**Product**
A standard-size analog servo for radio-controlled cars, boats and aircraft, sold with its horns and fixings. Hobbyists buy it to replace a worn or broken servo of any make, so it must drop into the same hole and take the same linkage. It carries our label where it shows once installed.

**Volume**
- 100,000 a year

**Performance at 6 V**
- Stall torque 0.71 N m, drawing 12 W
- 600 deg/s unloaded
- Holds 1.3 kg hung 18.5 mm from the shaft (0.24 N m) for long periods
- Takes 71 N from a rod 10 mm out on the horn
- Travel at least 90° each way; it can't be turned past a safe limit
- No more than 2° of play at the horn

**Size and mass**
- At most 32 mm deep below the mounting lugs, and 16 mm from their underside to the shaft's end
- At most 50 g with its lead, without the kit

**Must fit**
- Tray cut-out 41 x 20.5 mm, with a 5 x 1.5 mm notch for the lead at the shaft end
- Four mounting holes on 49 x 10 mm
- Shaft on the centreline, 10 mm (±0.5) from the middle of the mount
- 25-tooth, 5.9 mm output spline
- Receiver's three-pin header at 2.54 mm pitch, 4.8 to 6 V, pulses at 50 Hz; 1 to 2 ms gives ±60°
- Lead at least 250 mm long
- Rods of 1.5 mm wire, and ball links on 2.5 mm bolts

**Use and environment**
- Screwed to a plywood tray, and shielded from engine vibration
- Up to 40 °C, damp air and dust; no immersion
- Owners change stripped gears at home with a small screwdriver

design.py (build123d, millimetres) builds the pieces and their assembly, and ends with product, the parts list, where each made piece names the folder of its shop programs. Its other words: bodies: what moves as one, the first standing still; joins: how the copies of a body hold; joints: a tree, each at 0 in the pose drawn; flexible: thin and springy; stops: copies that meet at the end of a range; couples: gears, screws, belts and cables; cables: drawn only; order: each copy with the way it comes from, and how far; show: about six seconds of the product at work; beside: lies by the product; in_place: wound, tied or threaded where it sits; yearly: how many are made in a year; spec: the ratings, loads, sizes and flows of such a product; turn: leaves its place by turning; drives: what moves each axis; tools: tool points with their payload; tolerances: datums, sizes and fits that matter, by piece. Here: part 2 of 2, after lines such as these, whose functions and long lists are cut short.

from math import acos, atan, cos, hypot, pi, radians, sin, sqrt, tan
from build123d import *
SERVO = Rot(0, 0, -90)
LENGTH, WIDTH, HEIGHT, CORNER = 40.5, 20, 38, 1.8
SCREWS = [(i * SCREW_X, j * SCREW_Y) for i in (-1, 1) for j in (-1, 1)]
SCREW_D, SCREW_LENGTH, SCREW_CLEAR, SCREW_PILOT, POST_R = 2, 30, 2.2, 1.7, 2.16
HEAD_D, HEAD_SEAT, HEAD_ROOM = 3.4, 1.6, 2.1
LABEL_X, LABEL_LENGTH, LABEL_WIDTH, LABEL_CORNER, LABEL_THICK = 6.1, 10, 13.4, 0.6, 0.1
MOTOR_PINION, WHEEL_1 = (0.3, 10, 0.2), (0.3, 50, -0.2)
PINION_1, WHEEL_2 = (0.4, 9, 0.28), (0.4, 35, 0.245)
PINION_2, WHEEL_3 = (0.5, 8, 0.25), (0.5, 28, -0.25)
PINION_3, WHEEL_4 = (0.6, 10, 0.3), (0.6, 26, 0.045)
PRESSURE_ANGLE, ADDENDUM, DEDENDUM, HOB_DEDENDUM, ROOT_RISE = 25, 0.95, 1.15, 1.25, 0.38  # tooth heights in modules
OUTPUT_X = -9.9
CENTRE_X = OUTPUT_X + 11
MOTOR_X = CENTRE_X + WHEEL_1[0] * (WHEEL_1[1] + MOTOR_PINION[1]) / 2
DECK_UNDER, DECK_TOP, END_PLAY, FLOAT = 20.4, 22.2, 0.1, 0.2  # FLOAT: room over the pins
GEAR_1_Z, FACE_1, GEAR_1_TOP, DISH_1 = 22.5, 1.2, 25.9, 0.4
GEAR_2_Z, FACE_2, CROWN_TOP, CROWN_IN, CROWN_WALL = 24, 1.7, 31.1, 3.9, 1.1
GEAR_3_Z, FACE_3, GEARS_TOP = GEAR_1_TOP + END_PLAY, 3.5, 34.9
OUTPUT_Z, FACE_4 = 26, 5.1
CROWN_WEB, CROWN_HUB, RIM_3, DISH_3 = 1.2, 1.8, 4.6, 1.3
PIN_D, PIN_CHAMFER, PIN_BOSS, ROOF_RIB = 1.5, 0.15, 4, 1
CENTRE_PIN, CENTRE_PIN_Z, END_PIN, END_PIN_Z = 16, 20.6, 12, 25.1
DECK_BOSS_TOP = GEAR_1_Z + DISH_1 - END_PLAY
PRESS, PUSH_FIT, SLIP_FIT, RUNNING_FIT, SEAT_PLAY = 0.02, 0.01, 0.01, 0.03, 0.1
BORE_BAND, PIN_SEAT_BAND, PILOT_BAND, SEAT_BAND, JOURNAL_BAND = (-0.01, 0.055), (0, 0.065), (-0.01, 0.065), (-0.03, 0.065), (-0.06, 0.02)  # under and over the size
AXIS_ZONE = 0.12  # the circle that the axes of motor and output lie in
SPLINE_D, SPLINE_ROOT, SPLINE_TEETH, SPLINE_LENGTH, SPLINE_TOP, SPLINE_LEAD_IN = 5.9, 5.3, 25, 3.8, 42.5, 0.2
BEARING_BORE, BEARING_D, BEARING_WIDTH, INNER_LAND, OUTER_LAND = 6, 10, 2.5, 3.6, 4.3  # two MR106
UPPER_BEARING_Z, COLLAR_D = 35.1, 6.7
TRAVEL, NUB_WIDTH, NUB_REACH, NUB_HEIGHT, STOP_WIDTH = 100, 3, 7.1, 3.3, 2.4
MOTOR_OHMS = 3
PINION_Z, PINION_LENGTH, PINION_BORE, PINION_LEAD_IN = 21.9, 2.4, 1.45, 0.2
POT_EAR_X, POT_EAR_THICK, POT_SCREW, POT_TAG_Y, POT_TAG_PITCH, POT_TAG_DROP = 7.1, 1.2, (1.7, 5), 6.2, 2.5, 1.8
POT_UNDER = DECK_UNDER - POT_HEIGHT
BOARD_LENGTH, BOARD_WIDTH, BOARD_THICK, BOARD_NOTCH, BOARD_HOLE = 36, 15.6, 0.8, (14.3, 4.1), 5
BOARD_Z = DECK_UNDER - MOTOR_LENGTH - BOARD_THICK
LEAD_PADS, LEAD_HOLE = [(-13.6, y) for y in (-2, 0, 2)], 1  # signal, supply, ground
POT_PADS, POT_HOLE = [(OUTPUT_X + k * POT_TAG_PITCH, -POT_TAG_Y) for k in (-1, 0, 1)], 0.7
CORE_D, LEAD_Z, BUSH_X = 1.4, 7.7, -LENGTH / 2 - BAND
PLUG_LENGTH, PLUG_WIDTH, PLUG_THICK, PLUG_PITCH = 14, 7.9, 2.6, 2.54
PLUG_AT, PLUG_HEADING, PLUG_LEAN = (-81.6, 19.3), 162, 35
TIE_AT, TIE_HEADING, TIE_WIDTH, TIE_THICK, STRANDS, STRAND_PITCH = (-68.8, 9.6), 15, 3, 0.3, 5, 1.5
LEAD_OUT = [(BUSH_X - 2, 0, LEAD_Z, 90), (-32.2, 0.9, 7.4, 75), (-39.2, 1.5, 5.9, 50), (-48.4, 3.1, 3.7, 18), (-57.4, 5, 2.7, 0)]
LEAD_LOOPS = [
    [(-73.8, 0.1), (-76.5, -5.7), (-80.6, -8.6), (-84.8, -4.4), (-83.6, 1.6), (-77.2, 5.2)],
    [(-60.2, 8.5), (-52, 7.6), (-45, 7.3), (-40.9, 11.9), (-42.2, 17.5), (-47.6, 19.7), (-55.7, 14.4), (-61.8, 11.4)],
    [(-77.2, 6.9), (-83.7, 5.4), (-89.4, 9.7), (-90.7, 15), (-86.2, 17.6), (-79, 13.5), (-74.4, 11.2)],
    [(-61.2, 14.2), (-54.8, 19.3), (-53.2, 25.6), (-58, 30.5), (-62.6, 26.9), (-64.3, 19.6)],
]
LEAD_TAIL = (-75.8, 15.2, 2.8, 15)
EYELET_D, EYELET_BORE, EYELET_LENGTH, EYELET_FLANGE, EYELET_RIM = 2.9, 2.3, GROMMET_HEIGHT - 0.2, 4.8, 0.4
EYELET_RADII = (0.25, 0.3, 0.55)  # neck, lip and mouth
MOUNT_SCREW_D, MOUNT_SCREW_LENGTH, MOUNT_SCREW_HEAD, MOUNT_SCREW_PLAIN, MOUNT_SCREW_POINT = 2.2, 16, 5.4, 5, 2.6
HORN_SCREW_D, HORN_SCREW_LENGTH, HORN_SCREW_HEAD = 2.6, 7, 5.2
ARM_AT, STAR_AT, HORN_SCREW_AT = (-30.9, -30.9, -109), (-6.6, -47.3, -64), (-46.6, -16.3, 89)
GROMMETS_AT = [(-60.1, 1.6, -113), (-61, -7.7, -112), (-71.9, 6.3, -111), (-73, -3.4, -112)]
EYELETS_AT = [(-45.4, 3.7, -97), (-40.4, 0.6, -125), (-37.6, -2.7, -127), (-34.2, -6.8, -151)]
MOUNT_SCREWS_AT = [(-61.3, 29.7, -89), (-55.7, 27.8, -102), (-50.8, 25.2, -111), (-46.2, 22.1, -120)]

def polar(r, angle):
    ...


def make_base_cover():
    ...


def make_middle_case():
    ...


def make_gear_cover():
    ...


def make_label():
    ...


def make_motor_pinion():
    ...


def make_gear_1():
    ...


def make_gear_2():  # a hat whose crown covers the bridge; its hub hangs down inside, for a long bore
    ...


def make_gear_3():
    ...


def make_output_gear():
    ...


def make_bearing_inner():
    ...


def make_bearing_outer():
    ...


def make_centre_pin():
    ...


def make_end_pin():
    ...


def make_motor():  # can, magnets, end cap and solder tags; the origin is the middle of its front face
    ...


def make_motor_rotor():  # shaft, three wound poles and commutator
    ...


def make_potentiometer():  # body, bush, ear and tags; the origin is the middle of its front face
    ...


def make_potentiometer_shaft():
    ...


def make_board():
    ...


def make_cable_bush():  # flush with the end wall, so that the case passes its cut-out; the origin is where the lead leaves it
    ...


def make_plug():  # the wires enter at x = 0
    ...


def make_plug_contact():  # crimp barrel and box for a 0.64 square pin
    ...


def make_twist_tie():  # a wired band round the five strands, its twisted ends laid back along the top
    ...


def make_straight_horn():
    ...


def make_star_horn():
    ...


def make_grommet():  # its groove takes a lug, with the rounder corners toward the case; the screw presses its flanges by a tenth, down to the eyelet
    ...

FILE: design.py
def make_eyelet():  # the origin is under its flange
    outer, inner, flange = EYELET_D / 2, EYELET_BORE / 2, EYELET_FLANGE / 2
    with BuildPart() as eyelet:
        with BuildSketch(Plane.XZ) as wall:
            Polygon((inner, -EYELET_LENGTH), (outer, -EYELET_LENGTH), (outer, 0), (flange, 0), (flange, EYELET_RIM), (inner, EYELET_RIM), align=None)
            for corner, radius in zip(((outer, 0), (flange, EYELET_RIM), (inner, EYELET_RIM)), EYELET_RADII):
                fillet(wall.vertices().sort_by_distance(corner)[0], radius)
        revolve(axis=Axis.Z)
    return eyelet.part


def tapping_screw(d, length, head_d, head_high, point=0.0, washer=0.0):
    """A cross-recessed tapping screw; the origin is under its head. washer: the thickness of a flange under the dome."""
    r, dome_r, rim = d / 2, head_d / 2 - 1.4 * washer, washer or 0.4 * head_high
    with BuildPart() as screw:
        with BuildSketch(Plane.XZ):
            with BuildLine():
                corners = [(0, head_high), (0, -length), (0.1 * d if point else 0.35 * d, -length), (r, (point or 0.3 * d) - length), (r, 0), (head_d / 2, 0), (head_d / 2, rim)]
                Polyline(corners + [(dome_r, rim)] * bool(washer))
                ThreePointArc((dome_r, rim), (0.75 * dome_r, rim + 0.68 * (head_high - rim)), (0.35 * dome_r, head_high))
                Line((0.35 * dome_r, head_high), (0, head_high))
            make_face()
        revolve(axis=Axis.Z)
        for plane in (Plane.XZ, Plane.YZ):
            with BuildSketch(plane):
                Polygon((-0.62 * d, head_high), (-0.15 * d, 0.25 * head_high), (0.15 * d, 0.25 * head_high), (0.62 * d, head_high), align=None)
            extrude(amount=0.12 * d, both=True, mode=Mode.SUBTRACT)
    return screw.part


def coarse_thread(blank, d, length, plain, pitch):
    """The coarse helix that shows on the kit's screws: one turn of the groove, cut at every lead."""
    depth = 0.16 * d
    with BuildPart() as turn:
        with BuildLine() as helix:
            Helix(pitch, pitch, d / 2)
        with BuildSketch(Plane.XZ):
            Polygon((d / 2 - depth, -0.2 * pitch), (d / 2 + 0.05, -0.45 * pitch), (d / 2 + 0.05, 0.45 * pitch), (d / 2 - depth, 0.2 * pitch), align=None)
        sweep(path=helix.line, is_frenet=True)
    with BuildPart() as screw:
        add(blank)
        for k in range(int((length - plain) / pitch) + 1):
            with Locations(Location((0, 0, -plain - (k + 1) * pitch), 37)):
                add(turn.part, mode=Mode.SUBTRACT)
    return screw.part


def make_case_screw():
    return tapping_screw(SCREW_D, SCREW_LENGTH, HEAD_D, HEAD_SEAT - 0.05)


def make_potentiometer_screw():
    return tapping_screw(*POT_SCREW, 1.9 * POT_SCREW[0], 1.4)


def make_horn_screw():
    blank = tapping_screw(HORN_SCREW_D, HORN_SCREW_LENGTH, HORN_SCREW_HEAD, 1.9)
    return coarse_thread(blank, HORN_SCREW_D, HORN_SCREW_LENGTH, 0.8, 1.1)


def make_mounting_screw():
    blank = tapping_screw(MOUNT_SCREW_D, MOUNT_SCREW_LENGTH, MOUNT_SCREW_HEAD, 2, point=MOUNT_SCREW_POINT, washer=0.45)
    return coarse_thread(blank, MOUNT_SCREW_D, MOUNT_SCREW_LENGTH - 1.5, MOUNT_SCREW_PLAIN, 0.95)


def standing(x, y, heading):
    return Location((x, y, 0), heading)


def lying(x, y, heading, head_d, shank_d, reach):
    """A headed piece on the floor: it rests on its head's rim and on its shank, reach from the head."""
    tilt, way = atan((head_d - shank_d) / 2 / reach), radians(heading)
    axis = (-cos(way) * cos(tilt), -sin(way) * cos(tilt), sin(tilt))
    return Location(Plane((x, y, head_d / 2 * cos(tilt)), x_dir=(-sin(way), cos(way), 0), z_dir=axis))


TIE_Z = 1.5 * CORE_D + TIE_THICK + 0.05
PLUG_Z = PLUG_WIDTH / 2 * cos(radians(PLUG_LEAN)) + (PLUG_THICK / 2 - 0.6) * sin(radians(PLUG_LEAN))
PLUG_PLACE = Location((*PLUG_AT, PLUG_Z), PLUG_HEADING) * Rot(90 - PLUG_LEAN, 0, 0)


def placed(x, y, z):
    """A point or a direction of the case's frame, as the servo stands."""
    return [round(v, 3) for v in (SERVO * Pos(x, y, z)).position]


def strand(k):
    """Where the lead's k-th strand enters and leaves the tie."""
    place = standing(*TIE_AT, TIE_HEADING)
    ends = [(place * Pos(x, (k - (STRANDS - 1) / 2) * STRAND_PITCH)).position for x in (TIE_WIDTH / 2, -TIE_WIDTH / 2)]
    return [(p.X, p.Y) for p in (ends[::-1] if k % 2 else ends)]


def lead(core):
    """The way of one core (-1 brown, 0 red, 1 orange) from its pad, through the bush and round four loops, to its contact."""
    bow = [point for k, loop in enumerate([*LEAD_LOOPS, []]) for point in (*strand(k), *loop)]
    middle = [*LEAD_OUT, *[(x, y, TIE_Z, 0) for x, y in bow], LEAD_TAIL]
    pad, bend_r = LEAD_PADS[1 - core], 3.2 * CORE_D
    points = [((*pad, BOARD_Z + BOARD_THICK), (0, 0, 1)), ((*pad, LEAD_Z - bend_r), (0, 0, 1)), ((pad[0] - bend_r, -core * CORE_D, LEAD_Z), (-1, 0, 0))]
    spine = [Vector(BUSH_X, 0, LEAD_Z), *[Vector(p[:3]) for p in middle], PLUG_PLACE.position]
    for before, here, after, (*_, lean) in zip(spine, spine[1:], spine[2:], middle):
        way = ((here - before).normalized() / (here - before).length + (after - here).normalized() / (after - here).length).normalized()
        way = Vector(-1, 0, 0) if lean == 90 else way
        across = Vector(0, 0, cos(radians(lean))) + Vector(-way.Y, way.X, 0).normalized() * sin(radians(lean))
        points.append((here + across * core * CORE_D, way))
    way = Vector(*polar(1, radians(PLUG_HEADING)))
    points += [((PLUG_PLACE * Pos(x, core * PLUG_PITCH)).position, way) for x in (0, 3.4)]
    return [["case", placed(*at), placed(*way)] for at, way in points]


def pot_wire(x, y):
    """A potentiometer wire, with a loop across the case that lets the board come out with the motor"""
    foot, tag = BOARD_Z + BOARD_THICK, POT_UNDER - POT_TAG_DROP
    r, back = (tag - foot) / 4, -y / 2
    points = [((x, y, foot), (0, 0, 1)), ((x, y + r, foot + r), (0, 1, 0)), ((x, back, foot + r), (0, 1, 0)), ((x, back + r, foot + 2 * r), (0, 0, 1)),
              ((x, back, tag - r), (0, -1, 0)), ((x, y + r, tag - r), (0, -1, 0)), ((x, y, tag), (0, 0, 1))]
    return [["case", placed(*at), placed(*way)] for at, way in points]


if __name__ == "__main__":
    case_screw, grommet, eyelet, mounting_screw, contact = make_case_screw(), make_grommet(), make_eyelet(), make_mounting_screw(), make_plug_contact()
    assembly = Compound(children=[
        SERVO * make_middle_case(),  # Middle case-1
        SERVO * make_gear_cover(),  # Gear cover-1
        SERVO * make_base_cover(),  # Base cover-1
        *[SERVO * Location((x, y, HEAD_SEAT), (180, 0, 0)) * case_screw for x, y in SCREWS],  # Case screw
        SERVO * Location((LABEL_X, 0, HEIGHT - LABEL_THICK)) * make_label(),  # Label-1
        SERVO * Location((MOTOR_X, 0, DECK_UNDER)) * make_motor(),  # Motor-1
        SERVO * Location((MOTOR_X, 0, DECK_UNDER)) * make_motor_rotor(),  # Motor rotor-1
        SERVO * Location((MOTOR_X, 0, PINION_Z), 180 / MOTOR_PINION[1]) * make_motor_pinion(),  # Motor pinion-1
        SERVO * Location((CENTRE_X, 0, CENTRE_PIN_Z)) * make_centre_pin(),  # Centre pin-1
        SERVO * Location((MOTOR_X, 0, END_PIN_Z)) * make_end_pin(),  # End pin-1
        SERVO * Location((CENTRE_X, 0, GEAR_1_Z)) * make_gear_1(),  # Gear 1-1
        SERVO * Location((MOTOR_X, 0, GEAR_2_Z)) * make_gear_2(),  # Gear 2-1
        SERVO * Location((CENTRE_X, 0, GEAR_3_Z)) * make_gear_3(),  # Gear 3-1
        SERVO * Location((OUTPUT_X, 0, OUTPUT_Z)) * make_output_gear(),  # Output gear-1
        *[SERVO * Location((OUTPUT_X, 0, z)) * make_bearing_inner() for z in (OUTPUT_Z, UPPER_BEARING_Z)],  # Bearing inner
        *[SERVO * Location((OUTPUT_X, 0, z)) * make_bearing_outer() for z in (OUTPUT_Z, UPPER_BEARING_Z)],  # Bearing outer
        SERVO * Location((OUTPUT_X, 0, DECK_UNDER)) * make_potentiometer(),  # Potentiometer-1
        SERVO * Location((OUTPUT_X, 0, DECK_UNDER)) * make_potentiometer_shaft(),  # Potentiometer shaft-1
        SERVO * Location((OUTPUT_X + POT_EAR_X, 0, POT_UNDER), (180, 0, 0)) * make_potentiometer_screw(),  # Potentiometer screw-1
        SERVO * Location((0, 0, BOARD_Z)) * make_board(),  # Board-1
        SERVO * Location((BUSH_X, 0, LEAD_Z)) * make_cable_bush(),  # Cable bush-1
        SERVO * Location((*TIE_AT, TIE_Z), TIE_HEADING) * make_twist_tie(),  # Twist tie-1
        SERVO * PLUG_PLACE * make_plug(),  # Plug-1
        *[SERVO * PLUG_PLACE * Pos(0, k * PLUG_PITCH) * contact for k in (-1, 0, 1)],  # Plug contact
        standing(*ARM_AT) * make_straight_horn(),  # Straight horn-1
        standing(*STAR_AT) * make_star_horn(),  # Star horn-1
        lying(*HORN_SCREW_AT, HORN_SCREW_HEAD, HORN_SCREW_D, HORN_SCREW_LENGTH - 0.8) * make_horn_screw(),  # Horn screw-1
        *[standing(*at) * grommet for at in GROMMETS_AT],  # Grommet
        *[lying(*at, EYELET_FLANGE, EYELET_D, EYELET_LENGTH) * eyelet for at in EYELETS_AT],  # Eyelet
        *[lying(*at, MOUNT_SCREW_HEAD, MOUNT_SCREW_D, MOUNT_SCREW_LENGTH - MOUNT_SCREW_POINT) * mounting_screw for at in MOUNT_SCREWS_AT],  # Mounting screw
    ])


def copies(name, count):
    return [f"{name}-{k + 1}" for k in range(count)]


def hinge(name, body, x, z, **more):
    return {"name": name, "type": "hinge", "on": "case", "moves": body, "at": placed(x, 0, z), "axis": [0, 0, 1], **more}


def held(x, z, band, r=0, **more):
    """A round fit about the upright axis through x, with its band: a bore by a point on its axis, a journal by one on its skin."""
    return {"at": [x, r, z], "size": list(band), **more}


UP, DOWN = [0, 0, 1], [0, 0, -1]
SMOKE = "#3a3436 plastic"
BLACK, WHITE = "#26242a plastic", "#f1efe8 plastic"
MOTOR = f"brushed DC motor 17 x 18, 6 V, {MOTOR_OHMS} ohm, 17800 rpm, 6.1 mN m at 2 A, anticlockwise, one locating hole, knurled 1.5 shaft"
POT = "servo potentiometer 5k linear, 220 deg, flatted 3 mm shaft"
BEARING = "ball bearing MR106 6 x 10 x 2.5, open"
PLUG = "servo plug JR 3-way 2.54 mm with crimp contacts, 6 V DC power and signal, 3 A"
GEAR_1_EDGE = CENTRE_X + WHEEL_1[0] * (WHEEL_1[1] / 2 + ADDENDUM + WHEEL_1[2])  # it goes under the bridge edge first, and is laid flat
KIT = ["Straight horn-1", "Star horn-1", "Horn screw-1", *copies("Grommet", 4), *copies("Eyelet", 4), *copies("Mounting screw", 4)]

product = {
    "name": "Standard analog RC servo with horns and fixings",
    "yearly": 100000,
    "pieces": {
        "Gear cover": {"folder": "gear_cover", "material": "PC", "finish": SMOKE},
        "Middle case": {"folder": "middle_case", "material": "PC", "finish": SMOKE},
        "Base cover": {"folder": "base_cover", "material": "PC", "finish": SMOKE},
        "Label": {"folder": "label", "material": "PET", "finish": "#96949a plastic"},
        "Motor pinion": {"folder": "motor_pinion", "material": "brass C360", "finish": "brass"},
        "Gear 1": {"folder": "gear_1", "material": "acetal (POM)", "finish": WHITE},
        "Gear 2": {"folder": "gear_2", "material": "PA6-GF30", "finish": WHITE},
        "Gear 3": {"folder": "gear_3", "material": "PA6-GF30", "finish": BLACK},
        "Output gear": {"folder": "output_gear", "material": "PA6-GF30", "finish": BLACK},
        "Board": {"folder": "board", "material": "FR4", "finish": "#1d6b3a plastic"},
        "Cable bush": {"folder": "cable_bush", "material": "rubber NBR", "finish": "black rubber"},
        "Straight horn": {"folder": "straight_horn", "material": "PA6-GF30", "finish": BLACK},
        "Star horn": {"folder": "star_horn", "material": "PA6-GF30", "finish": BLACK},
        "Grommet": {"folder": "grommet", "material": "rubber NBR", "finish": "black rubber"},
        "Eyelet": {"folder": "eyelet", "material": "brass C260", "finish": "brass"},
        "Motor": {"bought": MOTOR, "material": "steel", "finish": "zinc steel", "grams": 11.5},
        "Motor rotor": {"bought": MOTOR, "material": "steel", "finish": "copper", "grams": 6.3},
        "Potentiometer": {"bought": POT, "material": "PBT-GF30", "finish": "black plastic", "grams": 1.2},
        "Potentiometer shaft": {"bought": POT, "material": "PBT-GF30", "finish": "black plastic", "grams": 0.3},
        "Bearing inner": {"bought": BEARING, "material": "bearing steel 100Cr6", "finish": "steel", "grams": 0.22},
        "Bearing outer": {"bought": BEARING, "material": "bearing steel 100Cr6", "finish": "steel", "grams": 0.38},
        "Centre pin": {"bought": f"hardened and ground dowel pin ISO 8734 {PIN_D} x {CENTRE_PIN}", "material": "bearing steel 100Cr6", "finish": "steel", "grams": 0.22},
        "End pin": {"bought": f"hardened and ground dowel pin ISO 8734 {PIN_D} x {END_PIN}", "material": "bearing steel 100Cr6", "finish": "steel", "grams": 0.16},
        "Case screw": {"bought": f"small pan-head tapping screw {SCREW_D} x {SCREW_LENGTH}, cross recess", "material": "steel", "finish": "nickel", "grams": 0.66,
                       "threads": [{"male": True, "d": SCREW_D, "pitch": -0.6, "from": [0, 0, 0], "to": [0, 0, -SCREW_LENGTH]}]},
        "Potentiometer screw": {"bought": f"pan-head tapping screw {POT_SCREW[0]} x {POT_SCREW[1]}, blunt, cross recess", "material": "steel", "finish": "zinc steel", "grams": 0.13,
                                "threads": [{"male": True, "d": POT_SCREW[0], "pitch": -0.5, "from": [0, 0, 0], "to": [0, 0, -POT_SCREW[1]]}]},
        "Horn screw": {"bought": "pan-head tapping screw 2.6 x 7, blunt, cross recess", "material": "steel", "finish": "blackened steel", "grams": 0.45},
        "Mounting screw": {"bought": "washer-head wood screw 2.2 x 16, cross recess", "material": "steel", "finish": "nickel", "grams": 0.55},
        "Plug": {"bought": PLUG, "material": "PA6", "finish": "white plastic", "grams": 0.2},
        "Plug contact": {"bought": PLUG, "material": "phosphor bronze", "finish": "gold", "grams": 0.05},
        "Twist tie": {"bought": "wired foil twist tie, 3 mm", "material": "PET", "finish": "#dcc21e plastic", "grams": 0.05, "flexible": True},
    },
    # The gears' axes are set out from the centre pin and its boss, in the deck and in the cover alike
    "tolerances": {
        "Middle case": {"datums": [[CENTRE_X + PIN_D, 0, DECK_BOSS_TOP], [CENTRE_X, 0, CENTRE_PIN_Z + 1], [MOTOR_X, 0, DECK_UNDER + 1]],
                        "features": [held(CENTRE_X, CENTRE_PIN_Z + 1, PIN_SEAT_BAND), held(MOTOR_X, END_PIN_Z + 1, PIN_SEAT_BAND),
                                     held(MOTOR_X, DECK_UNDER + 1, PILOT_BAND, position=AXIS_ZONE),
                                     held(OUTPUT_X, OUTPUT_Z + 1, JOURNAL_BAND, (BEARING_BORE + PUSH_FIT) / 2, position=AXIS_ZONE)]},
        "Gear cover": {"datums": [[CENTRE_X + PIN_D, 0, GEARS_TOP - DISH_3 + END_PLAY], [CENTRE_X, 0, GEARS_TOP + 1], [MOTOR_X, 0, GEARS_TOP + 1]],
                       "features": [held(CENTRE_X, GEARS_TOP + 1, PIN_SEAT_BAND), held(MOTOR_X, GEARS_TOP + 1, PIN_SEAT_BAND),
                                    held(OUTPUT_X, UPPER_BEARING_Z + 1, SEAT_BAND, position=AXIS_ZONE)]},
        "Gear 1": {"features": [held(0, FACE_1, BORE_BAND)]},
        "Gear 2": {"features": [held(0, CROWN_TOP - GEAR_2_Z, BORE_BAND)]},
        "Gear 3": {"features": [held(0, FACE_3, BORE_BAND)]},
        "Output gear": {"features": [held(0, 1, SEAT_BAND), held(0, UPPER_BEARING_Z - OUTPUT_Z + 1, JOURNAL_BAND, (BEARING_BORE + PRESS) / 2)]},
    },
    "bodies": {
        "case": ["Middle case-1"],
        "output": ["Output gear-1", "Bearing inner-2", "Bearing outer-1", "Potentiometer shaft-1"],
        "gear 3": ["Gear 3-1"],
        "gear 2": ["Gear 2-1"],
        "gear 1": ["Gear 1-1"],
        "rotor": ["Motor rotor-1", "Motor pinion-1"],
    },
    "joins": [
        ["Motor pinion-1", "Motor rotor-1", "press"],  # on the shaft's knurl, which is drawn plain
        ["Motor-1", "Middle case-1", "glue"],
        ["Board-1", "Motor-1", "solder"],
        ["Centre pin-1", "Middle case-1", "press"],
        ["End pin-1", "Middle case-1", "press"],
        ["Bearing inner-1", "Middle case-1", "press"],
        ["Bearing outer-1", "Output gear-1", "press"],
        ["Bearing inner-2", "Output gear-1", "press"],
        ["Bearing outer-2", "Gear cover-1", "press"],
        ["Potentiometer shaft-1", "Output gear-1", "press"],
        ["Label-1", "Gear cover-1", "glue"],
    ],
    "joints": [
        hinge("output", "output", OUTPUT_X, UPPER_BEARING_Z, range=[-TRAVEL, TRAVEL]),
        hinge("gear 3", "gear 3", CENTRE_X, GEARS_TOP - FACE_3),
        hinge("gear 2", "gear 2", MOTOR_X, CROWN_TOP),
        hinge("gear 1", "gear 1", CENTRE_X, GEAR_1_Z + FACE_1),
        hinge("rotor", "rotor", MOTOR_X, DECK_UNDER),
    ],
    "stops": [{"joint": "output", "at": end, "between": ["Output gear-1", "Gear cover-1"]} for end in (-TRAVEL, TRAVEL)],
    "couples": [
        {"follows": "gear 3", "drive": "output", "ratio": -WHEEL_4[1] / PINION_3[1], "between": ["Gear 3-1", "Output gear-1"]},
        {"follows": "gear 2", "drive": "gear 3", "ratio": -WHEEL_3[1] / PINION_2[1], "between": ["Gear 2-1", "Gear 3-1"]},
        {"follows": "gear 1", "drive": "gear 2", "ratio": -WHEEL_2[1] / PINION_1[1], "between": ["Gear 1-1", "Gear 2-1"]},
        {"follows": "rotor", "drive": "gear 1", "ratio": -WHEEL_1[1] / MOTOR_PINION[1], "between": ["Motor pinion-1", "Gear 1-1"]},
    ],
    # 6 V drives 2 A through the winding: 6.1 mN m x 177 x 0.9 a stage = 0.71 N m at stall; 17800 rpm / 177 = 600 deg/s.
    # A third of it for long: chopped at 23 kHz, the winding loses 1 W holding it, which warms the can by 40 K, and 1.8 W while it lifts it
    "drives": [{"joint": "output", "by": ["Motor-1", "Motor rotor-1"], "rated": 0.24, "peak": 0.71, "speed": 600, "brake": False}],
    # The payload hangs on a horn's outer hole, 18.5 out, and asks 0.24 N m; with no horn fitted the tool point is the spline's end
    "tools": [{"on": "Output gear-1", "at": placed(OUTPUT_X, 0, SPLINE_TOP), "payload_kg": 1.3}],
    # Supply: 4.8 to 6 V from the receiver, 2 A at stall, on the red and brown cores (22 AWG, 3 A plug) to J1. The servo has no fuse of its own.
    # Logic: 3.3 V, 7 mA, from the regulator U1.
    # Command: pulses at 50 Hz (1 to 2 ms for +-60 deg, 0.75 to 2.25 ms for +-90, 10 deg short of the stops) on the orange core, through J1 and R1 to the amplifier U2 to U4.
    # Motor: the 12 A MOSFET bridge Q1 to Q4 behind the gate driver U5, on tracks for 2 A, with the motor's two tags soldered into M1.
    # Potentiometer: 3.3 V, 0.7 mA, and the amplifier's position input, by three wires from RV1.
    # There is no brake and no stop button: the drive ends with the pulses or the supply.
    # The lead's three cores are bonded into one flat cable
    "cables": [
        *[{"d": CORE_D, "finish": finish, "through": lead(core)} for core, finish in ((-1, "#5a2c1e plastic"), (0, "#c4281e plastic"), (1, "#e8824c plastic"))],
        *[{"d": 0.7, "finish": finish, "through": pot_wire(*pad)} for pad, finish in zip(POT_PADS, ("red plastic", "yellow plastic", "green plastic"))],
    ],
    # The gears get silicone grease, which PC bears. Potentiometer and lead are soldered to the board beforehand, and bush and plug
    # come on the lead; each is listed where it reaches its place
    "order": [
        {"put": ["Middle case-1"]},
        {"put": ["Potentiometer-1", "Potentiometer shaft-1"], "from": DOWN, "travel": 30},
        {"put": ["Potentiometer screw-1"], "from": DOWN, "travel": 12},
        {"group": "motor", "steps": [{"put": ["Motor-1", "Motor rotor-1"]}, {"put": ["Motor pinion-1"], "from": UP, "travel": 6}]},
        {"put": ["@motor"], "from": DOWN, "travel": 22},
        {"put": ["Board-1"], "from": DOWN, "travel": 6},
        {"put": ["Gear 1-1"], "turn": {"at": placed(GEAR_1_EDGE, 0, GEAR_1_Z + FACE_1), "axis": placed(0, 1, 0), "angle": 25}, "path": [placed(-1, 0, 0), [0, 0, 15]]},
        {"put": ["Centre pin-1", "End pin-1"], "from": UP, "travel": 15},
        {"put": ["Gear 2-1"], "from": UP, "travel": 16},
        {"put": ["Bearing inner-1", "Bearing outer-1"], "from": UP, "travel": 14},
        {"put": ["Output gear-1"], "from": UP, "travel": 14},
        {"put": ["Gear 3-1"], "from": UP, "travel": 20},
        {"put": ["Bearing inner-2", "Bearing outer-2"], "from": UP, "travel": 10},
        {"put": ["Gear cover-1"], "from": UP, "travel": 22},
        {"put": ["Cable bush-1"], "from": DOWN, "travel": 12},
        {"put": ["Base cover-1"], "from": DOWN, "travel": 10},
        {"put": copies("Case screw", 4), "from": DOWN, "travel": 32},
        {"put": ["Label-1"], "from": UP, "travel": 8},
        {"put": ["Plug-1", *copies("Plug contact", 3)], "from": UP, "travel": 12},
        {"put": ["Twist tie-1"], "in_place": "tied"},
        {"put": KIT, "from": UP, "travel": 12},
    ],
    "beside": KIT,
    "show": [
        {"move": {"output": 60}, "seconds": 1},
        {"move": {"output": -60}, "seconds": 1.2},
        {"move": {"output": 90}, "seconds": 1.4},
        {"move": {"output": -90}, "seconds": 1.6},
        {"move": {"output": 0}, "seconds": 1},
    ],
    "spec": {"grams": 41, "volts": 6, "watts": 12,
             "loads": [{"joint": "output", "newton_metres": 0.71}, {"on": "Output gear-1", "newtons": 71, "way": [1, 0, 0], "at": placed(OUTPUT_X, 0, SPLINE_TOP - 1)}],
             "work": [{"drive": "output", "by": "motor", "out": "output", "travel": 2 * TRAVEL, "newtons": 240, "rated": 710}]},
}
